**Kick-off memo: tracked solar panel cleaning robot**

We wash solar farms under contract, and our crews still do it with poles. I want a radio-steered, tracked robot that drives on the panels and washes them. We will build 50 a year in our own sheet-metal and machine shop. There are no moulding tools, and two fitters do the assembly.

**The work**
- Framed panels of 1,960 x 992 mm. It cleans the full 992 mm in one pass, in either direction, without turning round. The tracks must not be the last thing to touch the glass.
- Slopes to 25 degrees, gaps of 250 mm between panels, and at least 40 m/min.
- Mean pressure under the tracks on level glass: 10 kPa at most.
- 24 V supply, 3 hours on a charge at an average of 330 W.

**Water**
- It comes by hose at 2 to 6 bar, with a G3/8 connection on the robot. Use 7 litres a minute at most.
- The hose must stay clear of the tracks however often the robot turns. The connection carries 2 kg of hanging hose and takes a downward pull of 100 N in all.

**Safety**
- It stops by itself at the end of a row and when the radio signal is lost. A person beside it can stop it by hand.
- Safety tethers attach at both sides and both ends. Each point takes 2.3 kN.

**Handling**
- 70 kg ready to run. No single lift over 60 kg when it is taken apart on site, without workshop tools.
- It fits a van bay 1,700 mm long and 1,350 mm wide. Whatever guides the hose may come off for transport.

**Environment**
- Outdoors, wet, in full sun. Electrics to IP65.

**Design reasoning**

**1. What the slope and the hose ask for**

I take 80 kg as the working mass. At 25 degrees the weight pulls back with 80 × 9.81 × sin 25° = 332 N, or 166 N a track. A 50-tooth T10 pulley has a pitch radius of 79.6 mm, so each side needs 13.2 N m. With 100 N of hose drag it is 17.2 N m. A 24 V, 200 W motor with a 30:1 gearhead would give only 15 N m, at 100 rpm. With 35:1 it gives 15 × 35 / 30 = 17.5 N m at 86 rpm. One turn moves 500 mm, so the speed is 43 m/min. The drivers' current limit holds the peak to 25 N m, or the belts could jump. The brake holds 1.3 × 35 = 45.5 N m a side. The pads pass the belts' 25 N m on at a friction of 0.8, so a test stop on dry glass must show that they don't jump, or the brake must be weaker.

**2. Two brushes, outside the tracks**

A brush wider than a panel can't fit between the tracks, so it goes at an end. With only one, the tracks would run last over the glass in one direction. I put one at each end. They turn opposite ways, so their drags on the robot largely cancel. The bristles are 1,030 mm long for the 992 mm panel.

- *Motor in line with the brush:* it is 168 mm long. With two identical modules, one turned round, the width would be at least 2 × (550 + 168) = 1,436 mm, over the limit.
- *Motor on the hood, with a belt at the end (chosen):* the case and its lid add 40 mm a side. The width is 1,184 mm over the screw heads.

The 150 W motor gives 4.3 N m at 300 rpm through a 1:1 belt. That is 4.3 / 0.07 = 61 N at the bent bristles.

**3. Setting the brush on the glass**

A module left to float would rest its weight on the bristles. Instead, its two arms pivot on a bar and rest on eccentrics. Half a turn moves the arm's heel 2.2 mm at a 42 mm lever. The brush, 197 mm out from the pivot when measured level, drops 10 mm, so the bristles bend 10 to 20 mm. The outer skirt, farther from the pivot, drops more: at the lowest setting it drags on the glass, bent by about 11 mm. Star knobs clamp the arms. Four fitted bolts in reamed holes hold each module, so it returns to its height after transport.

**4. Tracks that keep their tension in the sun**

With 35 K of heating, the acetal pulley grows 157 × 0.00011 × 35 = 0.6 mm. That takes about 0.95 mm of centre distance. Fixed axles would turn this straight into belt tension, so the idlers slide against springs.

- Each spring has 68 N/mm and is set 10 mm short: 680 N, or 340 N a strand. The peak pull is 25 / 0.0796 = 314 N.
- A sleeve stops the idler after 2 mm, so that the belt can't jump when the robot reverses. If a hard reversal adds its whole pull to both strands, the idler carries 2 × (408 + 314) = 1,444 N.
- Three rods join the idlers into one frame, which takes the moment of the overhung belts.

Five 76 mm rollers a side carry the belt between the pulleys. They are unsprung; the soft pads must absorb the panel frames' edges.

**5. Keeping belt load out of the gearhead**

A pulley straight on the gearhead would tilt it with 680 N × 97.5 mm = 66 N m. I give each pulley its own shaft in two 6005 bearings, 28 mm apart in a hub. At 1,444 N the outer one carries 1,444 × 67.5 / 28 = 3.5 kN, against a static rating of 5.8. The gearhead's shaft only turns a keyed socket. Struts beside the drive hubs brace the 8 mm side plates.

**6. A hose that can't be run over**

A fixed connection would wrap the hose round the robot. I use an arm on an endless swivel with a rotary water joint. From the swivel, the farthest corner of the skirts is 944 mm away; the coupling ends at 1,017 mm. The 100 N pull puts 100 × 1,017 / 26 = 3.9 kN on each swivel bearing, also a 6005. In the 30 x 2 mm square tube it makes 100 × 1,000 / 1,961 = 51 MPa.

Twelve nozzles with 0.6 mm bores pass 0.35 l/min each at 3 bar. That makes 5.9 l/min at 6 bar and 3.4 at 2 bar, before line losses.

**7. Power and stopping**

The 52 Ah pack gives 24 × 52 × 0.85 / 330 = 3.2 hours. All peaks together are 64 A; the pack gives 80. One contact of the stop button cuts the contactor and brakes, the other gates the drivers. Loss of signal drops contactor and brakes too.

A laser sensor on each hood looks 50 mm ahead of the skirt. From there the robot has about 460 mm before its leading axle reaches the edge.

**8. Processes for fifty a year**

- *Body, hoods, brackets:* 5052 sheet, laser-cut and folded. Inner bend radii equal the thickness, except on the saddles that lie over the hoods' bends; holes close to a bend are drilled afterwards.
- *Side plates, carriers, brush arms:* 6061 plate, laser-cut, reamed where position matters.
- *Hubs, caps, rods:* 6061, turned. Shafts and stubs are stainless 304.
- *Track pulleys:* acetal, turned and hobbed, because there is no mould. A hexagonal aluminium hub drives the plastic.
- *Rollers:* turned HDPE.
- *Belt cases:* milled from plate.
- *Bought:* gearmotors, belts, brushes, bearings, seals, battery, drivers, valve, nozzles, swivel eyes.

**9. Cables and tubes**

Cables leave the sealed box by glands. Those to the brush modules run between body and side plates, and each module has one plug. 8 mm tube leads from the valve to each hood, with slack for the brush's 15 degrees of lift.

**Making and assembly**
1. Fit bearings, seals and shafts to the hubs; press the pulleys onto their metal hubs.
2. Build the side plates with drive hubs and motors. Join them by the floor pan, with the idler frame between.
3. Add the idler hubs, struts, cross members, pivot bars, brush arms and cams.
4. Fit rollers, then pulleys and belts together with the idlers slack, then the carriers. Wind the springs to 50 mm.
5. Fit bridge and swivel, electronics box, battery and covers.
6. Build both brush modules on the bench and bolt them on. Fit the arm last.

**Service**
- Belt: wind back both spring nuts, since the idlers slide as one, undo the pulleys' end screws, and draw off belt and pulleys together.
- Brush: take out the set screws, take off the idle bearing boss with its stub, and slide the brush off its drive stub.
- Battery: swing the arm aside and open the lid.

**Check against the brief**
- Full panel width in one pass, both ways, with a brush behind the tracks: 1,030 mm is enough only if the operator keeps within 19 mm of the panel's middle. That is to be tested at full speed; if it fails, the brushes must be longer, and the van bay has 166 mm to spare.
- 25 degrees: missed with the full hose drag; the rest is to be tested. 13.2 of 17.5 N m leaves 4.3 for track losses. The full hose drag takes it to 17.2, and the 0.3 then left is 4 N a track, too little for them. The pads need a friction of at least 0.47 on wet glass, 0.61 with that drag. The track motors must be stronger: 17.2 N m continuous at 80 rpm or more, plus the track losses still to be measured, which costs weight and current. The drivers' current limit must be set anew for them, again to 25 N m, or the belts could jump. They may be no longer than the present ones, or neither could be drawn out past the other. They aren't in the model below yet, and hold up its release.
- 250 mm gaps: missed with 100 N on the hose, otherwise to be tested. With the centre of mass 110 mm up, 340 − 110 × tan 25° = 289 mm; 2 kg of hose hanging downhill leaves about 261. A pull of 100 N leaves 340 − 100 × 1,037 / 885 = 223 even on the level, and the robot leans on a brush. The crew must carry the hose across, or the tracks must be longer. The edge sensor sees a gap too, so the operator has an override on the transmitter. The controller ends it after 300 mm without glass, which allows for some track slip over the gap, and gives it again only when the sensor has seen glass, or it could take the robot off the row's end; 460 − 300 = 160 mm are then left to stop in, to be tested at full speed down 25 degrees.
- 40 m/min: met, 43 at rated motor speed; the stronger track motors may bring that down to 40.
- 10 kPa: met. 785 N / (2 × 680 × 115 mm²) = 5.0 kPa, about 6.7 on the pads' ribs. Peaks over panel frames are to be tested.
- 24 V, 3 hours at 330 W: met, 3.2 with a new pack. It takes 3 × 330 / (24 × 52 × 0.85) = 93% of the usable charge, so a pack aged below 93% of its capacity must be replaced. The average draw itself is to be tested.
- 7 l/min, G3/8: met, 5.9.
- Hose clear of the tracks: met at the coupling; a slack hose on the glass is to be tested.
- 2 kg and 100 N at the connection: met, 3.9 of 5.8 kN in the bearings and 51 of about 170 MPa in the arm.
- Stop at row's end: to be tested on wet glass. The long sides have no sensor; there the operator steers and the tether catches.
- Stop on signal loss and by hand: met for the drives, which lose power and brake; the stopping distance on wet glass is to be tested.
- Tether points, 2.3 kN: to be tested. I estimate 135 MPa in the end roller axle and yield near 4 kN, so tethers must be kept taut or have an absorber. A driving robot won't keep them taut, so the robot needs four tethers, still missing from the parts list, each with an absorber of tear webbing, sewn to order, that opens at 1.5 kN; those made for people may let 6 kN through. Tearing over 1 m takes up 1,500 J. The robot and its hose drag, 885 N, bring 885 × 1.5 = 1,328 J after a free fall of 0.5 m, so the crew must keep the slack below that. A sample must be drop-tested to stay under 2.3 kN before any tether is used.
- 70 kg: missed. I estimate 80, and the stronger track motors add to that. Can the buyer accept it, with about 50 kg as the heaviest lift on site? If not, more than 10 kg must come out of the whole robot, whose strength then has to be worked out again.
- 60 kg lifts: met by estimate, about 50 with both modules and the battery off, which takes two spanners; to be weighed.
- Van bay: met, about 1,545 x 1,184 mm without the arm.
- IP65: gearmotors, battery, valve, edge sensors and plugs are rated so or better; the gasketed box is to be tested.
- Full sun: how hot the drivers get in the sealed box isn't shown, and must be worked out before release. The acetal and HDPE must be UV-stabilised grades.
- 50 a year by two fitters: about a week for each robot; the hours are to be timed on the first.

design.py (build123d, millimetres) builds the pieces and their assembly, and ends with product, the parts list, where each made piece names the folder of its shop programs. Its other words: bodies: what moves as one, the first standing still; joins: how the copies of a body hold; joints: a tree, each at 0 in the pose drawn; flexible: thin and springy; stops: copies that meet at the end of a range; couples: gears, screws, belts and cables; rolls: how it runs on the floor; springs: their two ends; cables: drawn only; order: each copy with the way it comes from, and how far; show: about six seconds of the product at work; along: threaded on before the wire is fixed; slings: cloth or cord fast to two bodies; in_place: wound, tied or threaded where it sits; yearly: how many are made in a year; spec: the ratings, loads, sizes and flows of such a product; drives: what moves each axis; tools: tool points with their payload. Part 1 of 5:

FILE: design.py
"""Tracked solar panel cleaning robot with two roller brushes. x runs along the brushes, -y is forward."""

from math import acos, atan2, cos, degrees, hypot, pi, radians, sin, sqrt, tan

from build123d import *


SIDES = (-1, 1)
COARSE = {3: 0.5, 4: 0.7, 5: 0.8, 6: 1, 8: 1.25, 10: 1.5}  # ISO metric pitches
CLEAR = {3: 3.4, 4: 4.5, 5: 5.5, 6: 6.6, 8: 9, 10: 11}  # ISO 273 clearance holes
BEARINGS = {6002: (15, 20.4, 32, 9), 6005: (25, 32, 47, 12), 6900: (10, 13.8, 22, 6), 6903: (17, 21.2, 30, 7)}  # bore, inner ring, outside, width; sealed on both sides, drawn as two plain rings
PORT_D, PORT_PITCH = 10, 1  # M10 x 1, the thread of all push-in fittings, which come coated with sealant
TUBE_D = 8
PIVOT_THREAD, SHAFT_THREAD, AXLE_THREAD, END_THREAD, PORT_THREAD, INLET_THREAD, BAR_THREAD = 19, 16, 18, 9, 9, 12, 14  # depths of blind threads
WASHER_T, AXLE_WASHER_T, CLINCH_HOLE = 1.6, 2, 6.4  # ISO 7089 M6 and M8; ISO 7093 M8; the shank of an M5 clinch nut
INSERT_HOLE = 10.5  # the shank of an M8 clinch nut
PILLAR_D, PILLAR_H = 7.1, 6  # M4 clinch standoff

# ---- Tracks: T10 belts with bonded pads
AXLE_Y, AXLE_Z = 340, 96
TRACK_X, TRACK_W = 260, 115
TOOTH_PITCH, TOOTH_H, TOOTH_BASE, TOOTH_TIP = 10, 2.5, 5.3, 3.5
PULLEY_TEETH, PULLEY_D, GROOVE_DEPTH = 50, 157.3, 3.4
PULLEY_MODULE, FLANK_ANGLE, GROOVE_PLAY = 3, 20, 1.4  # DIN 7721 T10 grooves, 6.6 wide; from a stock hob their flanks open 52 degrees for 50
BELT_BACK = 2
PADS, PAD_GAP, PAD_RIBS, RIB_GAP, RIB_DEPTH = 18, 6, 9, 2, 2.5
GUIDE_W, GUIDE_H, GUIDE_GROOVE = 13, 6.5, 14  # K13 centre guide
PULLEY_DISH_D, PULLEY_WEB, PULLEY_BORE, PULLEY_GUIDE_D = 141, (37, 80), 20, 142
PULLEY_BOSS_D, HOLLOW_D, HOLLOW_DEPTH = 70, 124, 33  # a ring-shaped hollow in the web's inner face
HEX_FLATS, HEX_CORNER, HEX_L, NOSE_D, PULLEY_GRIP = 46, 6, 35, 32, 0.15  # the metal hub in each pulley, still tight when the sun has warmed the plastic by 35 K
PULLEY_KEY, PULLEY_KEYWAY = (6, 32, 3.5), 12.8  # DIN 6885: width, length, depth in the shaft; from the axis to the keyway's floor in the hub
ROLLER_D, ROLLER_W, ROLLER_DISH_D, ROLLER_DISH, ROLLER_BORE, ROLLER_GUIDE_D = 76, 111, 64, 28, 25, 66
ROLLER_YS = [100 * k for k in range(-2, 3)]
ROLLER_X = TRACK_X + (TRACK_W - ROLLER_W) / 2
ROLLER_Z = AXLE_Z - PULLEY_D / 2 + TOOTH_H + ROLLER_D / 2

# ---- Frame
PLATE_IN, PLATE_T = 232, 8
PLATE_OUT = PLATE_IN + PLATE_T
PLATE_BOTTOM, PLATE_TOP = 34, 176
PIVOT_Y, PIVOT_Z, PIVOT_BAR_D, PIVOT_D = 425, 160, 25, 16
CLAMP_R, CLAMP_ANGLE, LIFT = 50, -40, (-3, 15)  # the brush arms' clamp
CLAMP_Y, CLAMP_Z = PIVOT_Y + CLAMP_R * cos(radians(CLAMP_ANGLE)), PIVOT_Z + CLAMP_R * sin(radians(CLAMP_ANGLE))
CAM_D, CAM_L, CAM_THROW, CAM_BORE, CAM_FLATS = 24, 14, 1.1, 8.2, 21  # each brush arm rests on an eccentric; half a turn lets the brush down 10 mm
CAM_TICKS, TICK_W, TICK_DEPTH, TICK_FROM = range(0, -181, -45), 1, 0.3, 8.5  # read against the arm's heel
HEEL, HEEL_DROP = 10, 42  # from the pivot to where the arm meets its eccentric
CAM_Y, CAM_Z = PIVOT_Y + HEEL - CAM_D / 2 - CAM_THROW, PIVOT_Z - HEEL_DROP
SKIN_T, FRAME_T, BRIDGE_T = 2, 3, 6  # folded sheet; the inner radius of a bend is its thickness
FLOOR_Z, FLOOR_Y, FLOOR_LIP, PAN_SCREW_YS = 40, 268, 34, (-250, 250)
FRONT_Y, FRONT_TOP, FRONT_EAR_Z, FRONT_SCREW_YS = -321, 178, 163, (-300, -282)
VENTS, VENT_PITCH, VENT_W, VENT_H, VENT_Z = 7, 57, 44, 62, 139
SWIVEL_Y, BRIDGE_W = 20, 80
CROSS_Y, CROSS_TOP, CROSS_SCREW_Z = SWIVEL_Y - BRIDGE_W / 2, 222, 100
CROSS_NOTCH, CROSS_HOLE, CROSS_HOLE_D = (170, 40), (-22, 0), 16  # in the cross member's top, under the bridge's arch
CABLE_WAY, CABLE_WAY_D, CLIP_X, CLIP_RISE = (-196, 130), 20, 200, 8  # for the front module's cable and tube
BRIDGE_TOP, BRIDGE_LEG_Z = 258, 161
BRIDGE_LEG_YS = (SWIVEL_Y - 24, SWIVEL_Y + 24)
BRIDGE_SCREW_X, BRIDGE_SCREW_Y = 152, 27
SLOPE_HOLES = [(-10, 22), (10, 22)]  # in the bridge's left slope: across it, and down from the crown
UNION_PORT_Z, WATER_Z = 232, 238  # the rotary union's outlet, low enough for a socket on its fitting, and the valve's ports

# ---- Hubs, the same at all four corners, and track shafts
HUB_FLANGE_D, HUB_FLANGE_T, HUB_D, HUB_L, HUB_PCD = 96, 10, 58, 53, 80
HUB_HOLES = [(a * HUB_PCD / 4, b * HUB_PCD / 4 * sqrt(3)) for a in SIDES for b in SIDES]
HUB_BEARING_ZS, SEAL_D, SEAL_W = (4, 32), 40, 7
HUB_BORE, HUB_SHOULDER = BEARINGS[6005][2], HUB_BEARING_ZS[1] + BEARINGS[6005][3]
SEAL_FLOOR = HUB_SHOULDER + SEAL_W + 0.5  # DIN 3760 seat: the seal stands clear of the bearing's turning ring
PILOT_L, CAP_T = PLATE_T + HUB_BEARING_ZS[0] - 0.3, 12
SHAFT_STEP, PULLEY_FACE = (TRACK_X - PLATE_OUT + z for z in PULLEY_WEB)
SHAFT_END = PULLEY_FACE - 0.5  # so that the washer clamps the pulley's hub
SHAFT_KEY_Z = (SHAFT_STEP + SHAFT_END) / 2
GEARHEAD_SQUARE, GEARHEAD_T, GEARHEAD_PILOT, GEARHEAD_PCD = 60, 8, (50, 3), 70  # the usual flange of a planetary gearhead of size 60
GEARMOTOR_L, OUTLET_ANGLE, OUTLET_R = 200, 45, 35  # the two tails stand 40 apart, so either motor can be drawn out; its cable leaves between two screws
OUTPUT_D, OUTPUT_L, OUTPUT_KEY, OUTPUT_KEYWAY = 14, 35, (5, 25, 3), 9.3
SHAFT_START, SOCKET_DEPTH, RELIEF_D, RELIEF_W = -12, 32, 19.2, 4  # the keyway runs out into the relief at the socket's bottom
IDLER_BORE = (15, 56)  # diameter and depth; it lightens the idler's shaft
STRUT_D, STRUT_YS = 14, [AXLE_Y + s * 58 for s in SIDES]  # from side plate to side plate, before and behind the drive hubs: they keep the belts' pull from toeing the pulleys

# ---- Idler frame: three rods join the two idlers, which slide as one in slots of the side plates; a spring on each side tensions the belt
SLACK, TAKE_UP, GIVE = 5, 3, 2  # the slots' travel toward the middle and away from it; how far a spring yields before its stop, of which 35 K of sun take 1.1
SLIDE_D, SLIDE_PLAY, SLIDE_FLANGE, SLIDE_SLEEVE = 12, 0.3, (18, 1), (10, 10)  # a plastic bush on a steel sleeve, on each of the hub's screws; flange and sleeve: diameter, length
CAP_GAP = SLIDE_FLANGE[1] + 0.2
HUB_GAP = SLIDE_SLEEVE[1] - PLATE_T - CAP_GAP  # neither cap nor hub rubs on the side plate
IDLER_RODS, ROD_END, ROD_SEAT, ROD_SPOT_D = [(-4, 0), (36, -15), (36, 15)], PLATE_IN - CAP_GAP - CAP_T, 5, 11  # forward of the axle and above it; the metal under their screws' heads
SPRING_WIRE, SPRING_D, SPRING_COILS, SPRING_FREE, SPRING_L = 4, 20, 8, 60, 50  # 68 N/mm and 680 N: each strand has 340 N, against a peak pull of 314
JACK_BAR, JACK_L, JACK_SPAN, JACK_SCREW_L, JACK_NUT_H = 14, 40, 26, 110, 7
JACK_X, JACK_NUT_Y = PLATE_IN - JACK_BAR / 2, HUB_FLANGE_D / 2 - AXLE_Y + SPRING_FREE - SPRING_L + SLACK  # wound back to the cap, the nut frees the spring and lets the belt off
SPRING_Y = JACK_NUT_Y + JACK_NUT_H + WASHER_T
JACK_Y = SPRING_Y + SPRING_L + WASHER_T + JACK_BAR / 2

# ---- Roller carrier, anchor plate and handle
CARRIER_X, CARRIER_T, STUD_Z = 380, 6, 137
AXLE_L = CARRIER_X - PLATE_OUT
SPIGOT_D, SPIGOT_L, AXLE_D, AXLE_FLAT_Z, SLEEVE_D = 14, PLATE_T - 0.5, 22, 11, 20  # in reamed holes of the side plate; two flats for a 20 mm spanner
ANCHOR_GAP, ANCHOR_T, ANCHOR_WAIST, EYE_Y, EYE_Z, EYE_SHANK = 8, 6, 70, 135, 66, 25  # each eye swivels into line with its tether of 2.3 kN, which puts 135 MPa on the end axle
EYE_NUT_D, EYE_NUT_HEAD, EYE_NUT_FLATS, EYE_COLLAR = 14, (24, 5), 21, 5  # a sleeve nut through carrier and spacer, whose flat head clears the roller
ANCHOR_X = CARRIER_X + CARRIER_T + ANCHOR_GAP
HANDLE_SPAN, HANDLE_Z = 120, 110

# ---- Body
DECK_Z, DECK_X, SHOULDER_Z, EAR_BOTTOM, EAR_SCREW_Z = 206, 182, 173, 147, 157
DECK_FRONT, DECK_REAR, DECK_EAR_Y, DECK_NOSE = -276, -23, -150, 48
DECK_SCREW_YS, COVER_SCREW_YS = (-125, -60), (100, 250)
DECK_HOLE_Y, COVER_HOLE_Y, SHOULDER_HOLE_D, SHOULDER_HOLE_AT = -65, 240, 5, 20
HATCH_X, HATCH_YS = 160, (-260, -44)
LID_X, LID_REAR, LID_NOSE, LID_STANDOFF, LID_OPEN = 172, -30, 24, 3, 110
HINGE_X, HINGE_W, LEAF_T, HINGE_RISE, HINGE_RIVETS = 100, 40, 3, 4.5, (12, 13)
LATCH_X, LATCH_Y, LATCH_D = 146, -58, 16
STAY_X, STAY_D, STAY_TAB_L, STAY_EYE_L, STAY_T = 150, 3, 14, 8, 2
TUB_X, TUB_YS, TUB_FRONT_TOP, TUB_REAR_TOP = 176, (-311, -25), 166, 170
TUB_BRACKET_Y, TUB_BRACKET_W, TUB_RIVET_Y, TUB_RIVET_Z = -167, 30, 8, 161
BATTERY, BATTERY_Y, STOP_SCREW_X, STOP_SCREW_Y, STRAP_W = (270, 180, 130), -156, 157, 55, 25
POLE_Y, POLE_D, POLE_DEPTH, POLE_H = 58, 14, 14, 12  # the battery's two sockets
COVER_YS, BOX_X, BOX_YS, BOX_RIM, GASKET_T, GASKET_SQUEEZED = (64, 292), 161, (90, 270), 22, 6, PILLAR_H - SKIN_T
BOX_Y, BOX_TOP, PILLAR_OUT = sum(BOX_YS) / 2, 194, 14
PILLARS = [(s * (BOX_X + PILLAR_OUT), BOX_Y + y) for s in SIDES for y in (-50, 50)] + [(x, y + s * PILLAR_OUT) for s, y in zip(SIDES, BOX_YS) for x in (-150, -50, 50, 150)]
BOX_PILLARS, PANEL_PILLARS = PILLARS[:-4], PILLARS[-4:]

# ---- Electrics
MOUNT_T, MOUNT_SIZE, FOOT_T = 5, (300, 170), 3.5
MOUNT_Z = FLOOR_Z + SKIN_T + MOUNT_T
MOUNT_STUDS, BOX_STUDS = ([(a * x, BOX_Y + b * y) for a in SIDES for b in SIDES] for x, y in ((68, 78), (130, 60)))
DRIVERS, DRIVER_SPAN = [(x, 200) for x in (-132, 132, -92, 92)], 110  # left track, right track, front brush, rear brush
FUSE, CONTACTOR, MINUS_BAR, RECEIVER, UNIT_SPAN = (-114, 116), (-40, 130), (38, 144), (114, 116), 58
FUSE_BLOCK, BLOCK_SPAN, BLOCK_STUD, BLOCK_WAYS = (37, 120), 74, -24, [9 * k - 10 for k in range(5)]
CONTROL_FUSE, CONTROL_SPAN = (-30, 102), 36
BOARD, BOARD_AT, BOARD_T, STANDOFF_H = (130, 90), (0, 205), 1.6, 10
BOARD_HOLES = [(a * (BOARD[0] / 2 - 5), b * (BOARD[1] / 2 - 5)) for a in SIDES for b in SIDES] + [(0, s * 20) for s in SIDES]
BOARD_PLUGS = {"supply": (-42, -37), "contactor": (-18, -37), "left brake": (-2, -37), "right brake": (12, -37), "valve": (28, -37), "stop": (44, -37),
               "left track": (-42, 37), "front brush": (-23, 37), "rear brush": (23, 37), "right track": (42, 37), "receiver": (0, 37),
               "front sensor": (-56, 12), "rear sensor": (56, 12), "link": (56, -12)}
PANEL_Z, SWITCH_X, STOP_X, STOP_WAY, PANEL_HOLE, AERIAL_HOLE, VENT_HOLE = 166, -56, 56, 44, 22.3, 6.5, 12.2
GLAND_HOLE, FRONT_GLAND_XS, REAR_GLAND_X, SIDE_GLAND_YS, SIDE_GLAND_Z = 16.2, (-16, 16, 110), 132, (120, 230), 150

# ---- Hose swivel and arm
SWIVEL_FLANGE_D, SWIVEL_FLANGE_T, SWIVEL_D, SWIVEL_H, SWIVEL_PCD = 80, 5, 56, 31, 70
SWIVEL_BEARING_ZS, SWIVEL_SPIGOT, RACE_D = (-9, 17), 53, 40
UNION_L, UNION_D, UNION_FLANGE_T, UNION_STEP_D, UNION_STEP_T = 28, 34, 6, 46, 3
WEEP_D, WEEP_Y = 3, 12  # lets out what passes the O-ring
TIP_D, TIP_PLAY, TIP_END, ORING_Z, ORING_GROOVE, WATER_BORE = 12, 0.25, -18, -15.5, 9.6, 6
HEAD_D, HEAD_FROM, HEAD_TO, HEAD_PORT_Z, HEAD_SCREW_X, HEAD_SEAT = 60, SWIVEL_H + 1, 80, 41, 17, 21
HEAD_SLOT, HEAD_SPOT_D, ORING_W, INLET_WINDOW = 30.5, 11, 2, 18
PLUG_WELL_D, PLUG_WELL = 14, 4  # round the plug that shuts the cross bore
ARM_ANGLE, ARM_TUBE, ARM_WALL, ARM_FROM, ARM_TO = -61, 30, 2, -215, 950
ARM_Z = BRIDGE_TOP + HEAD_TO - ARM_TUBE / 2
PLUG_BAR, PLUG_L, INLET_L, INLET_OUT, PLUG_SCREWS, INLET_SCREWS, INLET_PORT = 25, 60, 95, 5, (22, 42), (10, 30), 52
TAIL_TUBE = 35  # a sleeve over the arm's tail, as long as the plug in it
INLET_D, INLET_PITCH = 16.66, 1.337  # G3/8
INLET_FROM = ARM_TO + INLET_OUT - INLET_L
TIE_XS, TIE_EYE = (270, 420, 550, 700), (19.4, 10)

# ---- Brush module, about the foot of the brush's axis; its hood's line runs from the inner lip over the top to the outer lip
BRUSH_Y, BRUSH_Z, BRUSH_D, BRUSH_L, BRUSH_CORE, BRUSH_ROWS = 622, 70, 160, 1070, 50, 10
BRISTLE_BEND = 10  # by the glass, and 20 at the lowest setting; the bristles are drawn that much shorter all round
HOOD = [(122, 96), (122, 122), (42, 163), (-70, 148), (-123, 85), (-123, 56)]
INNER_LIP, INNER_SLOPE, ROOF, OUTER_SLOPE, OUTER_LIP = range(5)
HOOD_X, END_T, END_BOTTOM = 545, 5, 28
END_OUT = HOOD_X + END_T
SKIRT_T, SKIRT_BOTTOM, STRIP_W, STRIP_T = 2, 6, 22, 2
OUTER_ROW_Z, INNER_ROW_Z = 68, 107
SIDE_STRIP_XS, MIDDLE_STRIP_XS, INNER_STRIP_XS = (284, 349, 485, 531), (-70, 70), (-495, -165, 165, 495)
OUTER_ROW_XS = sorted([*MIDDLE_STRIP_XS, *(s * x for s in SIDES for x in SIDE_STRIP_XS)])
RIB_X, RIB_T, RIB_H, SADDLE_W, SADDLE_T, BRUSH_ARM_T = 222, 8, 17, 52, 3, 6
RIB_BOLTS = [(102, 166), (140, 161)]
FIT_D, FIT_L, FIT_HOLE = 9, 15.5, 9.03  # DIN 609 M8 x 30; rib and arm are reamed in one jig, so a module comes back to within 0.2 of its height
SADDLE_BOTTOM, SADDLE_GAP = 60, 2  # its tail lies on the outer lip, in a notch of the skirt
SADDLE_RIVETS = [(facet, along, s * 18) for facet, along in ((INNER_SLOPE, 64), (ROOF, 26), (ROOF, 85), (OUTER_LIP, HOOD[4][1] - OUTER_ROW_Z)) for s in SIDES]
NOZZLE_XS, NOZZLE_TURNS, NOZZLE_AT, FEED_X = [180 * k - 450 for k in range(6)], (0, 0, 0, -35, 15, 150), 46, -165
NOZZLE_BEND = 60  # each fan is turned down past the brush, and is 290 wide on the glass
NOZZLE_BORE = 0.6  # it meters the water
FITTING_H, FITTING_ARM = 22, 21
SENSOR_L, SENSOR_AT, SENSOR_SPAN, SENSOR_EAR_T, SENSOR_LEAD_X, GROMMET_HOLE = 106, 66, 120, 3, -20, 8
SENSOR = [(13, 0), (-17, 29), (-28, 20), (-24, 9), (-11, 0)]  # its section, up the slope and out of it; the lenses' face is tilted 20 degrees, so the beam meets the glass 50 ahead of the skirt
SENSOR_OUTLET, SENSOR_WAY_AT = (15, 4), 41  # its lead stays outside the hood, and enters the motor cover so far down its wall
SHAFT_Z, SHAFT_D, JOURNAL_D, SHAFT_FROM = 190, 12, 10, 49
COUPLING_X, COUPLING_D, COUPLING_L, COUPLING_HUB, SPIDER_T, COUPLING_KEY = 42, 30, 50, 18.5, 10, (4, 14, 2.5)  # jaw coupling of size 14; DIN 6885
MOTOR_X, MOTOR_D, MOTOR_L, MOTOR_PILOT, MOTOR_PCD = 12, 57, 168, 32, 45
CRADLE_L, CRADLE_W, CHEEK_H, CHEEK_TAIL = 122, 65, 40, 14  # the channel that braces the motor's bracket
BRACKET_SCREWS = [(x, s * 19) for x in (-20, -110) for s in SIDES]  # before and behind the motor's centre of mass
MOTOR_COVER_XS, MOTOR_COVER_T, MOTOR_COVER_TOP, BULKHEAD_T = (-195, 78), 1.5, [(31, 238), (-55, 199)], 8
MOTOR_COVER_FEET = [(facet, along, x) for facet, along in ((INNER_SLOPE, 67), (OUTER_SLOPE, 21)) for x in (-165, 46)]
BULKHEAD_SCREWS = [(1, 16), (1, 58), (2, 22), (2, 44), (3, 12)]  # facet of the cover, and how far along it
BULKHEAD_THREAD, SOCKET_Z, SOCKET_D = 10, 194, 20
CASE_W, CASE_T, CASE_POCKET_W, CASE_POCKET, CASE_LID_T = 70, 36, 48, 25, 4
CASE_RIM = (CASE_W + CASE_POCKET_W) / 4
CASE_LID_SCREWS = [(0, BRUSH_Z - CASE_RIM), (0, SHAFT_Z + CASE_RIM), *((s * CASE_RIM, z) for s in SIDES for z in (BRUSH_Z, (BRUSH_Z + SHAFT_Z) / 2, SHAFT_Z))]
CASE_SCREWS, CASE_PLUG_AT = [(s * 10, z) for s in SIDES for z in (105, 140)], (SHAFT_Z - 5, 14)  # through the case's floor, between the belt's strands; a screw shuts the hole through which the belt is inspected
DOWELS, DOWEL_D, DOWEL_L, DOWEL_DEPTH = [(-CASE_RIM, BRUSH_Z), (CASE_RIM, SHAFT_Z)], 4, 12, 8
DOWEL_HOLES = (DOWEL_D + 0.03, DOWEL_D + 0.3)  # in the hood's end: the lower dowel places the brush's bearing, the upper one only keeps the case upright
BUSH_D, BUSH_THROW, BUSH_BORE, NECK_D, NECK_L, NECK_FLATS, NECK_FLAT_L = 34, 1, 17, 25, 15, 22, 5.5  # the upper bearing's eccentric: a quarter turn either way slackens or tightens the belt by its throw
NECK_PITCH, NECK_THREAD, NECK_NUT = 1.5, 12, (30, 4)  # a nut on its neck clamps it by the face to the hood's end, and puts no load on the bearing
BOSS_D, BOSS_T, BOSS_PCD = 56, 12, 44
BELT_PITCH, BELT_TEETH, BELT_W, BELT_PULLEY_W = 5, 24, 15, 22  # 5MGT
BELT_PULLEY_X = END_OUT + BEARINGS[6002][3]
STUB_SPACER_D, SHAFT_SPACER_D, PULLEY_SPACER_L = 18, 13, 2  # between pulley and bearing, on the inner ring alone: the abutments of a 6002 and of a 6900
SMALL_KEY, FLAT_L, FLAT_DEPTH = (3, 16, 1.8), 10, 1  # DIN 6885; flats for set screws
CASE_WAYS = (22, 20)  # through the case's floor, whose lips keep both bearings' outer rings in
CASE_SEATS, CASE_SEAT_L = [(0, BRUSH_Z, BEARINGS[6002][2]), (BUSH_THROW, SHAFT_Z, BUSH_D)], BEARINGS[6002][3] + 0.1  # H7
BUSH_SEAT, BUSH_L = BEARINGS[6900][2] - 0.015, BEARINGS[6002][3]
STUB_D, STUB_FROM, STUB_SCREW_X = 15, 508, 525
STUB_SEAT, STUB_SHOULDER, IDLE_FLOAT, END_WAY = 15.01, 19.5, 0.5, 29  # the turning inner rings are pressed on (k5) and clamped; the idle outer ring floats both ways; a flinger runs in each end's hole
BRUSH_HUBS = (28, 40)  # with the bearing boss off, the thin hub slides into the idle end and the brush comes off its drive stub

# ---- Turned profiles: diameter, place along the axis, and the chamfer of that corner
HUB_OUTSIDE = [(HUB_FLANGE_D, 0, 0.5), (HUB_FLANGE_D, HUB_FLANGE_T, 0.5), (HUB_D, HUB_FLANGE_T, 1), (HUB_D, HUB_L, 1)]
HUB_INSIDE = [(HUB_BORE, 0, 0.8), (HUB_BORE, HUB_SHOULDER), (SEAL_D, HUB_SHOULDER, 0.5), (SEAL_D, SEAL_FLOOR), (34, SEAL_FLOOR), (34, HUB_L)]
CAP_OUTSIDE = [(HUB_FLANGE_D, -CAP_T, 0.5), (HUB_FLANGE_D, 0, 0.5), (HUB_BORE - 0.05, 0), (HUB_BORE - 0.05, PILOT_L, 0.8)]
IDLER_CAP_OUTSIDE = [*CAP_OUTSIDE[:-1], (HUB_BORE - 0.05, PILOT_L + CAP_GAP + HUB_GAP, 0.8)]
CAP_INSIDE = [(28, ROD_SEAT - CAP_T), (28, 2), (38, 2), (38, IDLER_CAP_OUTSIDE[-1][1], 0.5)]
FLANGE_INSIDE = [(GEARHEAD_PILOT[0] + 0.03, -CAP_T, 0.5), (GEARHEAD_PILOT[0] + 0.03, GEARHEAD_PILOT[1] + 0.5 - CAP_T), (CAP_INSIDE[-1][0], GEARHEAD_PILOT[1] + 0.5 - CAP_T), (CAP_INSIDE[-1][0], PILOT_L, 0.5)]
SHAFT_OUTSIDE = [(24.5, SHAFT_START, 0.8), (24.5, HUB_BEARING_ZS[0] - 1), (25.01, HUB_BEARING_ZS[0]), (25.01, HUB_BEARING_ZS[0] + BEARINGS[6005][3]), (29.5, HUB_BEARING_ZS[0] + BEARINGS[6005][3]), (29.5, HUB_BEARING_ZS[1]),
                 (25.01, HUB_BEARING_ZS[1]), (25.01, SHAFT_STEP, 0.8), (PULLEY_BORE - 0.02, SHAFT_STEP), (PULLEY_BORE - 0.02, SHAFT_END, 0.8)]
IDLER_OUTSIDE = [SHAFT_OUTSIDE[0], *((d, z + HUB_GAP) for d, z in SHAFT_OUTSIDE[1:7]), *SHAFT_OUTSIDE[7:]]  # its bearings stand out with the hub, its pulley in line with the drive's
SOCKET_BOTTOM = SHAFT_START + SOCKET_DEPTH
SOCKET_INSIDE = [(OUTPUT_D, SHAFT_START, 0.8), (OUTPUT_D, SOCKET_BOTTOM - RELIEF_W), (RELIEF_D, SOCKET_BOTTOM - RELIEF_W), (RELIEF_D, SOCKET_BOTTOM)]
PULLEY_HUB_L = PULLEY_WEB[1] - PULLEY_WEB[0]
PULLEY_HUB_OUTSIDE = [(HEX_FLATS + 6, 0), (HEX_FLATS + 6, HEX_L - 2), (HEX_FLATS - 1, HEX_L), (NOSE_D, HEX_L), (NOSE_D, PULLEY_HUB_L, 0.8)]
PULLEY_HUB_INSIDE = [(PULLEY_BORE, 0, 0.5), (PULLEY_BORE, PULLEY_HUB_L, 0.5)]
PULLEY_OUTSIDE = [(PULLEY_D, 0, 0.5), (PULLEY_D, TRACK_W, 0.5)]
PULLEY_INSIDE = [(PULLEY_DISH_D, 0, 1), (PULLEY_DISH_D - 16, PULLEY_WEB[0]), (NOSE_D - PULLEY_GRIP, PULLEY_WEB[0]), (NOSE_D - PULLEY_GRIP, PULLEY_WEB[1], 0.5), (PULLEY_DISH_D - 16, PULLEY_WEB[1]), (PULLEY_DISH_D, TRACK_W, 1)]
ROLLER_SEAT, ROLLER_SEAT_D = ROLLER_DISH + BEARINGS[6903][3], BEARINGS[6903][2] - 0.2  # still tight when the sun has warmed the plastic by 35 K
ROLLER_OUTSIDE = [(ROLLER_D, 0, 1.5), (ROLLER_D, ROLLER_W, 1.5)]
ROLLER_HALF = [(ROLLER_DISH_D, 0, 1), (ROLLER_DISH_D - 8, ROLLER_DISH), (ROLLER_SEAT_D, ROLLER_DISH, 0.6), (ROLLER_SEAT_D, ROLLER_SEAT), (ROLLER_BORE, ROLLER_SEAT)]
ROLLER_INSIDE = ROLLER_HALF + [(d, ROLLER_W - z, *c) for d, z, *c in reversed(ROLLER_HALF)]
AXLE_SHOULDER, SLEEVE_L = ROLLER_X - PLATE_OUT + ROLLER_DISH - 0.6, CARRIER_X - ROLLER_X - ROLLER_W + ROLLER_DISH
AXLE_ROOT = [(SPIGOT_D - 0.03, -SPIGOT_L, 0.5), (SPIGOT_D - 0.03, 0), (AXLE_D, 0, 0.3)]
AXLE_OUTSIDE = [*AXLE_ROOT, (AXLE_D, AXLE_SHOULDER - 4), (SLEEVE_D, AXLE_SHOULDER - 2), (SLEEVE_D, AXLE_SHOULDER), (BEARINGS[6903][0] - 0.01, AXLE_SHOULDER), (BEARINGS[6903][0] - 0.01, AXLE_L, 0.5)]
STUD_OUTSIDE = [*AXLE_ROOT, (AXLE_D, AXLE_L, 0.5)]
EYE_NUT_L = CARRIER_T + ANCHOR_GAP - 0.5
EYE_NUT_OUTSIDE = [(EYE_NUT_D, -EYE_NUT_L, 0.5), (EYE_NUT_D, 0), (EYE_NUT_HEAD[0], 0), (*EYE_NUT_HEAD, 0.5)]
STRUT_OUTSIDE, ROD_OUTSIDE = ([(STRUT_D, -end, 0.5), (STRUT_D, end, 0.5)] for end in (PLATE_IN, ROD_END))
CAM_OUTSIDE = [(CAM_D, 0, 0.3), (CAM_D, CAM_L, 0.3)]
PIVOT_SHOULDER = PLATE_IN - BRUSH_ARM_T - 0.3
PIVOT_OUTSIDE = [(PIVOT_D - 0.1, -PLATE_IN, 0.5), (PIVOT_D - 0.1, -PIVOT_SHOULDER), (PIVOT_BAR_D, -PIVOT_SHOULDER, 0.5), (PIVOT_BAR_D, PIVOT_SHOULDER, 0.5), (PIVOT_D - 0.1, PIVOT_SHOULDER), (PIVOT_D - 0.1, PLATE_IN, 0.5)]
SWIVEL_BORE, SWIVEL_FOOT, SWIVEL_LIP = BEARINGS[6005][2], SWIVEL_BEARING_ZS[0], SWIVEL_BEARING_ZS[1] + BEARINGS[6005][3]
SWIVEL_OUTSIDE = [(SWIVEL_SPIGOT - 0.05, SWIVEL_FOOT, 0.5), (SWIVEL_SPIGOT - 0.05, 0), (SWIVEL_FLANGE_D, 0, 0.5), (SWIVEL_FLANGE_D, SWIVEL_FLANGE_T, 0.5), (SWIVEL_D, SWIVEL_FLANGE_T), (SWIVEL_D, SWIVEL_H, 1)]
SWIVEL_INSIDE = [(SWIVEL_BORE, SWIVEL_FOOT, 0.5), (SWIVEL_BORE, SWIVEL_LIP), (RACE_D, SWIVEL_LIP), (RACE_D, SWIVEL_H, 0.5)]
SPACER_L = SWIVEL_BEARING_ZS[1] - SWIVEL_FOOT - BEARINGS[6005][3]
SPACER_OUTSIDE, SPACER_INSIDE = [(SWIVEL_BORE - 0.1, 0, 0.3), (SWIVEL_BORE - 0.1, SPACER_L, 0.3)], [(RACE_D, 0), (RACE_D, SPACER_L)]
CIRCLIP_GROOVE = (23.9, SWIVEL_FOOT - 1.3, 1.3)  # DIN 471 25: diameter, from, width
SPINDLE_END = SWIVEL_FOOT - 3
UNION_FLOOR = SPINDLE_END - 1  # the spindle stays clear of it when its bearings have settled on the cap
HEAD_OUTSIDE = [(TIP_D - TIP_PLAY, TIP_END, 0.8), (TIP_D - TIP_PLAY, SPINDLE_END), (25.01, SPINDLE_END, 0.4), (25.01, SWIVEL_LIP), (31, SWIVEL_LIP), (31, HEAD_FROM), (HEAD_D, HEAD_FROM, 1), (HEAD_D, HEAD_TO, 1)]
UNION_END, UNION_FACE = -BRIDGE_T - UNION_L, -BRIDGE_T - UNION_FLANGE_T
UNION_OUTSIDE = [(UNION_D, UNION_END, 1), (UNION_D, UNION_FACE - UNION_STEP_T), (UNION_STEP_D, UNION_FACE - UNION_STEP_T, 0.5), (UNION_STEP_D, UNION_FACE), (SWIVEL_FLANGE_D, UNION_FACE, 0.5), (SWIVEL_FLANGE_D, -BRIDGE_T, 0.5)]
UNION_INSIDE = [(TIP_D, UNION_END + 2.5), (TIP_D, UNION_FLOOR, 0.8), (RACE_D, UNION_FLOOR), (RACE_D, SWIVEL_FOOT - 0.3), (SWIVEL_SPIGOT, SWIVEL_FOOT - 0.3), (SWIVEL_SPIGOT, -BRIDGE_T, 0.4)]
BOSS_OUTSIDE = [(BOSS_D, 0, 0.5), (BOSS_D, BOSS_T, 1)]
BOSS_INSIDE = [(BEARINGS[6002][2], 0, 0.5), (BEARINGS[6002][2], BEARINGS[6002][3] + 2 * IDLE_FLOAT), (25, BEARINGS[6002][3] + 2 * IDLE_FLOAT), (25, BOSS_T, 0.5)]
BUSH_OUTSIDE = [(NECK_D, -NECK_L, 1), (NECK_D, 0), (BUSH_D - 0.05, 0), (BUSH_D - 0.05, BUSH_L, 0.5)]
BUSH_INSIDE = [(BUSH_BORE, -NECK_L, 0.5), (BUSH_BORE, BUSH_L)]
STUB_L, DRIVE_END = BELT_PULLEY_X - STUB_FROM, BELT_PULLEY_X + BELT_PULLEY_W - 0.3
FLINGER_Z, RING_Z, RING_END = HOOD_X - STUB_FROM, END_OUT - STUB_FROM, STUB_L - 0.3  # each seat ends short of its ring, so that pulley or washer clamps the ring
STUB_ROOT = [(STUB_D - 0.02, 0, 0.8), (STUB_D - 0.02, FLINGER_Z), (END_WAY - 1, FLINGER_Z, 0.3), (END_WAY - 1, RING_Z - 1, 0.3), (STUB_SHOULDER, RING_Z - 1)]
IDLE_STUB_OUTSIDE = [*STUB_ROOT, (STUB_SHOULDER, RING_Z + IDLE_FLOAT), (STUB_SEAT, RING_Z + IDLE_FLOAT), (STUB_SEAT, RING_END + IDLE_FLOAT, 0.5)]
DRIVE_STUB_OUTSIDE = [*STUB_ROOT, (STUB_SHOULDER, RING_Z), (STUB_SEAT, RING_Z), (STUB_SEAT, RING_END, 0.5), (JOURNAL_D - 0.02, RING_END), (JOURNAL_D - 0.02, DRIVE_END - STUB_FROM, 0.5)]
SHAFT_L = DRIVE_END - SHAFT_FROM
SHAFT_SHOULDER = BELT_PULLEY_X - BEARINGS[6900][3] - SHAFT_FROM
BRUSH_SHAFT_OUTSIDE = [(SHAFT_D, 0, 0.5), (SHAFT_D, SHAFT_SHOULDER), (JOURNAL_D - 0.02, SHAFT_SHOULDER), (JOURNAL_D - 0.02, SHAFT_L, 0.5)]
STUB_FLAT_Z, STUB_KEY_Z, SHAFT_KEY_AT = STUB_SCREW_X - STUB_FROM, STUB_L + BELT_PULLEY_W / 2, BELT_PULLEY_X - SHAFT_FROM + BELT_PULLEY_W / 2
COUPLING_KEY_XS = [COUPLING_X + s * (COUPLING_L - COUPLING_HUB) / 2 for s in SIDES]


# ---- Sketches, bends and holes that many pieces share
def outline(corners):
    """A face through corners (x, y) or (x, y, radius)."""
    points, arcs, ends = [Vector(*c[:2]) for c in corners], [], []
    for k, (corner, p) in enumerate(zip(corners, points)):
        u, v = (points[k - 1] - p).normalized(), (points[(k + 1) % len(points)] - p).normalized()
        half, r = radians(u.get_angle(v)) / 2, corner[2] if len(corner) > 2 else 0
        ends.append((p + u * (r / tan(half)), p + v * (r / tan(half))))
        if r:
            arcs.append(Edge.make_three_point_arc(ends[-1][0], p + (u + v).normalized() * r * (1 / sin(half) - 1), ends[-1][1]))
    lines = [Edge.make_line(a[1], b[0]) for a, b in zip(ends, ends[1:] + ends[:1]) if (a[1] - b[0]).length > 1e-6]
    face = Face(Wire.combine(lines + arcs)[0])
    return face if face.normal_at().Z > 0 else -face


def both_ways(corners):
    """The corners, followed by their mirror image in x."""
    return [*corners, *((-x, *rest) for x, *rest in reversed(corners))]


def tab(width, length, radius=3):
    return both_ways([(width / 2, 0), (width / 2, length, radius)])


def chamfered(profile, inside=False):
    """The points (diameter, z) of a turned profile, with its chamfers."""
    face = 1000 if inside else -1000
    ring = [Vector(d / 2, z) for d, z, *_ in [(profile[0][0] + face, profile[0][1]), *profile, (profile[-1][0] + face, profile[-1][1])]]
    points = []
    for (_, _, *chamfer_size), before, p, after in zip(profile, ring, ring[1:], ring[2:]):
        points += [p + (q - p).normalized() * chamfer_size[0] for q in (before, after)] if chamfer_size else [p]
    return [(2 * p.X, p.Y) for p in points]


def section(outside, inside=()):
    """Half the section of a turned piece, to be revolved about z. A bore that starts inside the piece is blind."""
    skin, bore = chamfered(outside), chamfered(inside, True) if inside else []
    if not bore:
        bore = [(0, skin[0][1]), (0, skin[-1][1])]
    elif bore[0][1] > skin[0][1] + 1e-6:
        bore = [(0, skin[0][1]), (0, bore[0][1]), *bore]
    return Plane.XZ * outline([(d / 2, z) for d, z in skin + bore[::-1]])


def ring_section(bore, d, start, length):
    return section([(d, start), (d, start + length)], [(bore, start), (bore, start + length)])


def shifted(line, distance):
    """The line moved to its right."""
    points = [Vector(*p) for p in line]
    normals = [(b - a).normalized().cross(Vector(0, 0, 1)) for a, b in zip(points, points[1:])]
    moved = [p + (m + n) * (distance / (1 + m.dot(n))) for p, m, n in zip(points, normals[:1] + normals, normals + normals[-1:])]
    return [(p.X, p.Y) for p in moved]


def strip(line, t, r):
    """The section of a folded sheet that lies to the right of the line; r is the inner radius of its bends."""
    points = [Vector(*p) for p in line]
    left = [(b - a).cross(c - b).Z > 0 for a, b, c in zip(points, points[1:], points[2:])]
    near, far = ([0, *(r if turn == inner else r + t for turn in left), 0] for inner in (True, False))
    return outline([(*p, k) for p, k in zip(line, near)] + [(*p, k) for p, k in zip(shifted(line, t), far)][::-1])


def along(line, facet, distance):
    a, b = Vector(*line[facet]), Vector(*line[facet + 1])
    p = a + (b - a).normalized() * distance
    return p.X, p.Y


def place(origin, z, x):
    return Plane(origin=origin, x_dir=x, z_dir=z).location


def on(line, facet, distance, x=0, lift=0):
    """A place on a facet of a section that runs along x: z points out of the facet."""
    (y0, z0), (y1, z1) = line[facet], line[facet + 1]
    return place((x, *along(line, facet, distance)), (0, z1 - z0, y0 - y1), (1, 0, 0)) * Pos(0, 0, lift)


def setback(angle, t):
    """From the corner of a sheet's outer faces to where the bend begins."""
    return 2 * t * tan(radians(angle) / 2)


def fold(sheet, at, heading, width, angle, corners, t):
    """Folds a flange down (up, if the angle is negative) from a sheet that lies under the place sheet, and returns the flange's place: y leads away from the bend."""
    edge = sheet * Pos(*at) * Rot(0, 0, heading - 90)
    pivot = Pos(0, 0, -2 * t if angle > 0 else t)
    revolve(edge * Plane.XZ.location * outline([(-width / 2, -t), (width / 2, -t), (width / 2, 0), (-width / 2, 0)]), (-Axis.X if angle > 0 else Axis.X).located(edge * pivot), abs(angle))
    flange = edge * pivot * Rot(-angle, 0, 0) * pivot.inverse()
    slab(flange, corners, t)
    return flange


def slab(sheet, corners, t, mode=Mode.ADD):
    extrude(sheet * outline(corners), t, dir=-Plane(sheet).z_dir, mode=mode)


def pierce(places, d, depth):
    with Locations(*places):
        Hole(d / 2, depth)


def drill(places, d, depth):
    """Blind holes with the drill's point."""
    tool = Solid.revolve(Plane.XZ * outline([(0, 2), (d / 2, 2), (d / 2, -depth), (0, -depth - 0.3 * d)]), 360, Axis.Z)
    add([p * tool for p in places], mode=Mode.SUBTRACT)


def core(d, pitch):
    """The stock drill for a thread."""
    return round(d - pitch + 0.01, 1) if d < 14 else round(2 * (d - pitch)) / 2


def tap(places, d, depth, pitch=None):
    """Blind threads, drilled three pitches deeper."""
    pitch = pitch or COARSE[d]
    drill(places, core(d, pitch), depth + 3 * pitch)
    add([p * Solid.make_cylinder(d / 2, depth + 2, Plane.XY.offset(-depth)) for p in places], mode=Mode.SUBTRACT)


def keyway(key, d, z):
    """A closed keyway on the +x side of a shaft."""
    width, length, depth = key
    extrude(Plane.YZ.offset(d / 2 - depth).location * outline([(a * width / 2, z + b * length / 2, width / 2) for a, b in ((-1, -1), (1, -1), (1, 1), (-1, 1))]), depth + 1, mode=Mode.SUBTRACT)


def hexagon(across_flats, start, height):
    return Solid.extrude(Pos(0, 0, start) * outline([(across_flats / sqrt(3) * cos(k * pi / 3), across_flats / sqrt(3) * sin(k * pi / 3)) for k in range(6)]), (0, 0, height))


def rounded_hexagon(across_flats, radius):
    return outline([(*p, radius) for p in polar(2 * across_flats / sqrt(3), 6, 0)])


def spanner_flats(across_flats, start, end):
    """Two flats along x."""
    with Locations([(0, s * across_flats, start) for s in SIDES]):
        Box(2 * across_flats, across_flats, end - start, align=ABOVE, mode=Mode.SUBTRACT)


def seat(x, y, d, start, end):
    """A bore from start to end, with a lead-in at its start."""
    lead_in = start + (0.5 if end > start else -0.5)
    add(Pos(x, y) * Solid.revolve(Plane.XZ * outline([(0, start), (d / 2 + 0.5, start), (d / 2, lead_in), (d / 2, end), (0, end)]), 360, Axis.Z), mode=Mode.SUBTRACT)


def rod(d, start, length, way=(0, 0, 1)):
    return Solid.make_cylinder(d / 2, length, Plane(origin=start, z_dir=way))


def polar(pcd, count=4, start=45):
    return [(pcd / 2 * cos(radians(start + 360 * k / count)), pcd / 2 * sin(radians(start + 360 * k / count))) for k in range(count)]


def spots(points, z=0):
    return [Pos(x, y, z) for x, y in points]


ABOVE = (Align.CENTER, Align.CENTER, Align.MIN)
BELOW = (Align.CENTER, Align.CENTER, Align.MAX)
FLIP = Rot(180, 0, 0)
SHOULDER_ANGLE = degrees(atan2(DECK_Z - SHOULDER_Z, PLATE_IN - DECK_X))
SHOULDER_L = hypot(DECK_Z - SHOULDER_Z, PLATE_IN - DECK_X) - setback(SHOULDER_ANGLE, SKIN_T) - setback(90 - SHOULDER_ANGLE, SKIN_T)
DECK_FLAT = DECK_X - setback(SHOULDER_ANGLE, SKIN_T)
LID_FRONT = DECK_FRONT + SKIN_T - (SKIN_T + LID_STANDOFF) * sqrt(2)
HINGE_AXIS = Pos(0, LID_FRONT, DECK_Z + SKIN_T) * Rot(45, 0, 0) * Pos(0, -LID_NOSE - 1, HINGE_RISE)
MOTOR_COVER = [along(HOOD, INNER_SLOPE, 56), along(HOOD, INNER_SLOPE, 82), *MOTOR_COVER_TOP, along(HOOD, OUTER_SLOPE, 6), along(HOOD, OUTER_SLOPE, 32)]
MOTOR_SEAT = (on(HOOD, ROOF, 0).inverse() * Pos(0, 0, SHAFT_Z)).position
BRACKET_AT, MOTOR_H = on(HOOD, ROOF, -MOTOR_SEAT.Y, MOTOR_X), MOTOR_SEAT.Z
OUTER_ROW = [on(HOOD, OUTER_LIP, HOOD[4][1] - OUTER_ROW_Z, x) for x in OUTER_ROW_XS]
INNER_ROW = [on(HOOD, INNER_LIP, INNER_ROW_Z - HOOD[0][1], x) for x in INNER_STRIP_XS]
BULKHEAD_XS = (MOTOR_COVER_XS[0] + BULKHEAD_T / 2, MOTOR_COVER_XS[1] - BULKHEAD_T / 2)
SENSOR_WAY = on(MOTOR_COVER, 3, SENSOR_WAY_AT, SENSOR_LEAD_X, MOTOR_COVER_T)
CABLE_WAYS = [CABLE_WAY, *((x, FLOOR_Z + SKIN_T + BATTERY[2] + POLE_H) for x in FRONT_GLAND_XS[:2])]
JACK_MOUTH, GEARHEAD_HOLES = place((-HUB_FLANGE_D / 2, 0, JACK_X + CAP_GAP - PLATE_IN), (-1, 0, 0), (0, 1, 0)), polar(GEARHEAD_PCD, 4, 0)
UNIT_SPANS = {**dict.fromkeys((FUSE, CONTACTOR, MINUS_BAR, RECEIVER), UNIT_SPAN), FUSE_BLOCK: BLOCK_SPAN, CONTROL_FUSE: CONTROL_SPAN}
UNIT_HOLES = [(x + s * span / 2, y) for (x, y), span in UNIT_SPANS.items() for s in SIDES] + [(x, y + s * DRIVER_SPAN / 2) for x, y in DRIVERS for s in SIDES]
TUB_RIVETS = [place((s * (TUB_X - SKIN_T), TUB_BRACKET_Y + e * TUB_RIVET_Y, TUB_RIVET_Z), (-s, 0, 0), (0, 1, 0)) for s in SIDES for e in SIDES]
STOP_SCREWS = [(a * STOP_SCREW_X, BATTERY_Y + b * STOP_SCREW_Y) for a in SIDES for b in SIDES]
STAY_YS = (LATCH_Y - sqrt(STAY_TAB_L ** 2 - (STAY_X - LATCH_X) ** 2), BATTERY_Y + STOP_SCREW_Y - sqrt(STAY_EYE_L ** 2 - (STOP_SCREW_X - STAY_X) ** 2))
BRIDGE_SCREWS = [(a * BRIDGE_SCREW_X, b * BRIDGE_SCREW_Y) for a in SIDES for b in SIDES]
FRONT_GLANDS = [place((x, BOX_YS[0], PANEL_Z), (0, -1, 0), (1, 0, 0)) for x in FRONT_GLAND_XS]
REAR_GLANDS = [place((s * REAR_GLAND_X, BOX_YS[1], PANEL_Z), (0, 1, 0), (1, 0, 0)) for s in SIDES]

SIDE_GLANDS = [place((s * BOX_X, y, SIDE_GLAND_Z), (s, 0, 0), (0, 1, 0)) for s, y in zip(SIDES, SIDE_GLAND_YS)]
GLANDS = FRONT_GLANDS + REAR_GLANDS + SIDE_GLANDS
SWITCH_AT, AERIAL_AT = (place((x, BOX_YS[1], PANEL_Z), (0, 1, 0), (1, 0, 0)) for x in (SWITCH_X, 0))
STOP_AT = Pos(STOP_X, BOX_Y, BOX_TOP + GASKET_SQUEEZED + SKIN_T)  # upright on the box's lid, through the rear cover
BREATHER_AT = place((-FRONT_GLAND_XS[2], BOX_YS[0], PANEL_Z), (0, -1, 0), (1, 0, 0))
ARM_BOLT_XS = [*(ARM_FROM + x for x in PLUG_SCREWS), *(INLET_FROM + x for x in INLET_SCREWS)]
HEAD_PORT = place((0, HEAD_D / 2, HEAD_PORT_Z), (0, 1, 0), (0, 0, 1))
HEAD_PLUG = place((0, PLUG_WELL - HEAD_D / 2, HEAD_PORT_Z), (0, -1, 0), (0, 0, 1))
CASE_PLUG = place((-CASE_W / 2, *CASE_PLUG_AT), (-1, 0, 0), (0, 1, 0))
INLET_MOUTH, INLET_OUTLET = place((INLET_L, 0, 0), (1, 0, 0), (0, 1, 0)), place((INLET_PORT, PLUG_BAR / 2, 0), (0, 1, 0), (1, 0, 0))
PULLEY_SHIFT = (PULLEY_D / 2 - GROOVE_DEPTH) / PULLEY_MODULE - PULLEY_TEETH / 2 + 1.25


# ---- Frame
def make_side_plate():
    half = [(385, PLATE_BOTTOM, 20), (PIVOT_Y + 54, 96, 14), (PIVOT_Y + 54, 130, 14), (PIVOT_Y + 20, PIVOT_Z + 22, 18), (PIVOT_Y - 25, PIVOT_Z + 22, 20), (370, PLATE_TOP, 20)]
    idler = -AXLE_Y + (SLACK - TAKE_UP) / 2
    with BuildPart() as plate:
        with BuildSketch():
            add(outline(both_ways(half)))
            with Locations((AXLE_Y, AXLE_Z)):
                Circle(HUB_BORE / 2 + 0.2, mode=Mode.SUBTRACT)
            with Locations((idler, AXLE_Z)):
                SlotCenterToCenter(SLACK + TAKE_UP, HUB_BORE + 1, mode=Mode.SUBTRACT)
                with Locations(*HUB_HOLES):
                    SlotOverall(SLACK + TAKE_UP + SLIDE_D, SLIDE_D + SLIDE_PLAY, mode=Mode.SUBTRACT)
            with Locations((JACK_Y - JACK_BAR / 2, AXLE_Z)):  # for the spring, and the spanner on its nut
                RectangleRounded(72, SPRING_D + 4, 2, align=(Align.MAX, Align.CENTER), mode=Mode.SUBTRACT)
            for y, length in ((-109, 162), (138, 220)):
                with Locations((y, 110)):
                    RectangleRounded(length, 64, 20, mode=Mode.SUBTRACT)
            for s in SIDES:
                add(outline([(s * 362, 167, 3), (s * 402, 167, 3), (s * 392, 141, 3)]), mode=Mode.SUBTRACT)
            with Locations((-PIVOT_Y, PIVOT_Z), (PIVOT_Y, PIVOT_Z)):
                Circle(CLEAR[8] / 2, mode=Mode.SUBTRACT)
        extrude(amount=PLATE_T)
        through = {CLEAR[6]: [(AXLE_Y + y, AXLE_Z + z) for y, z in HUB_HOLES] + [(y, AXLE_Z) for y in STRUT_YS],
                   SPIGOT_D: [(y, ROLLER_Z) for y in ROLLER_YS] + [(0, STUD_Z)],
                   CLEAR[5]: [(y, EAR_SCREW_Z) for y in (TUB_BRACKET_Y, *DECK_SCREW_YS, *COVER_SCREW_YS)],
                   INSERT_HOLE: [(s * y, z) for s in SIDES for y, z in ((CLAMP_Y, CLAMP_Z), (CAM_Y, CAM_Z))],
                   6: [(0, CROSS_SCREW_Z), *((y, ROLLER_Z) for y in PAN_SCREW_YS), *((y, BRIDGE_LEG_Z) for y in BRIDGE_LEG_YS), *((y, FRONT_EAR_Z) for y in FRONT_SCREW_YS),
                       *((JACK_Y, AXLE_Z + s * JACK_SPAN / 2) for s in SIDES)]}
        for d, points in through.items():
            pierce(spots(points), d, PLATE_T)
    return plate.part


def make_floor_pan():
    """Four screws hold it to the side plates, and the rollers' screws pass through it."""
    flat, under = PLATE_IN - setback(90, SKIN_T), Pos(0, 0, FLOOR_Z - SKIN_T) * FLIP
    with BuildPart() as pan:
        slab(under, both_ways([(flat, -FLOOR_Y), (flat, FLOOR_Y)]), SKIN_T)
        for s in SIDES:
            fold(under, (s * flat, 0), 90 - 90 * s, 2 * FLOOR_Y, 90, tab(2 * FLOOR_Y, FLOOR_LIP - setback(90, SKIN_T), 6), SKIN_T)
        for size, ys in ((8, ROLLER_YS), (6, PAN_SCREW_YS)):
            pierce([place((0, y, ROLLER_Z), (1, 0, 0), (0, 1, 0)) for y in ys], CLEAR[size], PLATE_IN)
        pierce(spots(STOP_SCREWS + BOX_STUDS, FLOOR_Z), CLEAR[5], SKIN_T)
        pierce(spots([(s * 200, y) for s in SIDES for y in (-240, 30, 240)], FLOOR_Z), 16, SKIN_T)  # drains
        with BuildSketch(Plane.XY.offset(FLOOR_Z)):
            with Locations((0, 30)):
                RectangleRounded(300, 70, 25)
            with Locations([(s * 70, BATTERY_Y) for s in SIDES]):
                RectangleRounded(110, 150, 25)
            with Locations((0, BOX_Y)):
                RectangleRounded(210, 110, 25)
        extrude(amount=-SKIN_T, mode=Mode.SUBTRACT)
    return pan.part


def make_front_member():
    flat, face = PLATE_IN - setback(90, FRAME_T), place((0, FRONT_Y, 0), (0, -1, 0), (1, 0, 0))
    ear = 2 * (FRONT_TOP - FRONT_EAR_Z)
    with BuildPart() as member:
        slab(face, both_ways([(204, FLOOR_Z + 20, 10), (204, FRONT_TOP - ear, 5), (flat, FRONT_TOP - ear), (flat, FRONT_TOP)]), FRAME_T)
        for s in SIDES:
            fold(face, (s * flat, FRONT_EAR_Z), 90 - 90 * s, ear, 90, tab(ear, 44, 6), FRAME_T)
        with BuildSketch(Plane(face)):
            with Locations((0, VENT_Z)), GridLocations(VENT_PITCH, 0, VENTS, 1):
                SlotOverall(VENT_H, VENT_W, rotation=90)
        extrude(amount=-FRAME_T, mode=Mode.SUBTRACT)
        pierce([place((0, y, FRONT_EAR_Z), (1, 0, 0), (0, 1, 0)) for y in FRONT_SCREW_YS], CLEAR[6], PLATE_IN)
    return member.part


def make_cross_member():
    back, face = setback(90, FRAME_T), place((0, CROSS_Y, 0), (0, -1, 0), (1, 0, 0))
    flat, top, ear = PLATE_IN - back, 188, (CROSS_SCREW_Z - 14, STUD_Z + 11)
    with BuildPart() as member:
        slab(face, both_ways([(212, FLOOR_Z + 20, 10), (212, ear[0], 5), (flat, ear[0]), (flat, ear[1]), (220, ear[1]), (220, 180, 10), (top, CROSS_TOP - back - 4), (top, CROSS_TOP - back)]), FRAME_T)
        fold(face, (0, CROSS_TOP - back), 90, 2 * top, 90, tab(2 * top, BRIDGE_W - back, 5), FRAME_T)
        for s in SIDES:
            fold(face, (s * flat, sum(ear) / 2), 90 - 90 * s, ear[1] - ear[0], 90, tab(ear[1] - ear[0], 28, 6), FRAME_T)
        for size, z in ((6, CROSS_SCREW_Z), (8, STUD_Z)):
            pierce([place((0, 0, z), (1, 0, 0), (0, 1, 0))], CLEAR[size], PLATE_IN)
        pierce([Pos(x, SWIVEL_Y + y, CROSS_TOP) for x, y in BRIDGE_SCREWS], CLEAR[5], FRAME_T)
        with BuildSketch(Plane.XY.offset(CROSS_TOP)):
            with Locations((0, CROSS_Y + BRIDGE_W)):
                RectangleRounded(CROSS_NOTCH[0], 2 * CROSS_NOTCH[1], 20)
            with Locations(CROSS_HOLE):
                Circle(CROSS_HOLE_D / 2)
        extrude(amount=-FRAME_T, mode=Mode.SUBTRACT)
        pierce([face * p for p in spots(CABLE_WAYS)], CABLE_WAY_D, FRAME_T)
        with BuildSketch(Plane(face)):
            with Locations((-85, 112), (85, 112)):
                RectangleRounded(130, 60, 20)
        extrude(amount=-FRAME_T, mode=Mode.SUBTRACT)
    return member.part


def make_pivot_bar():
    with BuildPart() as bar:
        revolve(section(PIVOT_OUTSIDE), Axis.Z)
        tap([Pos(0, 0, PLATE_IN), Pos(0, 0, -PLATE_IN) * FLIP], 8, PIVOT_THREAD)
    return bar.part


def make_height_cam():
    """About the middle of its rim; its bore lies toward -x."""
    with BuildPart() as cam:
        revolve(section(CAM_OUTSIDE), Axis.Z)
        spanner_flats(CAM_FLATS, CAM_L / 2, CAM_L)
        pierce([Pos(-CAM_THROW, 0)], CAM_BORE, CAM_L)
        with BuildSketch(Plane.XY.offset(CAM_L)):
            with Locations([Rot(0, 0, turn) * Pos(TICK_FROM + CAM_D / 4, 0) for turn in CAM_TICKS]):
                SlotCenterToCenter(CAM_D / 2, TICK_W)
        extrude(amount=-TICK_DEPTH, mode=Mode.SUBTRACT)
    return cam.part


def make_bridge():
    foot, crown = Vector(108, 0, CROSS_TOP), Vector(46, 0, BRIDGE_TOP - BRIDGE_T)
    line = both_ways([(PLATE_IN - BRIDGE_T, BRIDGE_LEG_Z - 11), (PLATE_IN - BRIDGE_T, 184), (198, CROSS_TOP), (foot.X, foot.Z), (crown.X, crown.Z)])
    with BuildPart() as bridge:
        extrude(Plane.XZ * strip(line, BRIDGE_T, BRIDGE_T), BRIDGE_W / 2, both=True)
        pierce([Pos(0, 0, BRIDGE_TOP)], SWIVEL_SPIGOT + 0.4, BRIDGE_T)
        pierce(spots(polar(SWIVEL_PCD), BRIDGE_TOP) + spots(BRIDGE_SCREWS, CROSS_TOP), CLEAR[5], BRIDGE_T)
        pierce([place((0, y - SWIVEL_Y, BRIDGE_LEG_Z), (1, 0, 0), (0, 1, 0)) for y in BRIDGE_LEG_YS], CLEAR[6], PLATE_IN)
        slope = place(crown, (foot - crown).cross(Vector(0, 1, 0)), (0, -1, 0))
        with BuildSketch(Plane(slope * Pos(0, 38.5))):
            SlotOverall(33, 14, rotation=90)  # for the tube to the valve
        extrude(amount=BRIDGE_T, mode=Mode.SUBTRACT)
        pierce([Rot(0, 0, 180) * slope * p for p in spots(SLOPE_HOLES)], CLEAR[6], BRIDGE_T)
    return bridge.part


# ---- Tracks
def make_hub():
    with BuildPart() as hub:
        revolve(section(HUB_OUTSIDE, HUB_INSIDE), Axis.Z)
        pierce(spots(HUB_HOLES), 6, HUB_FLANGE_T)
    return hub.part


def make_idler_cap():
    """+x is forward."""
    with BuildPart() as cap:
        revolve(section(IDLER_CAP_OUTSIDE, CAP_INSIDE), Axis.Z)
        pierce(spots(HUB_HOLES + IDLER_RODS), CLEAR[6], CAP_T)
        pierce(spots(IDLER_RODS[1:]), ROD_SPOT_D, CAP_T - ROD_SEAT)
        tap([JACK_MOUTH], 6, BAR_THREAD)
    return cap.part


def make_hub_strut(profile=STRUT_OUTSIDE):
    end = profile[-1][1]
    with BuildPart() as strut:
        revolve(section(profile), Axis.Z)
        tap([Pos(0, 0, end), Pos(0, 0, -end) * FLIP], 6, BAR_THREAD)
    return strut.part
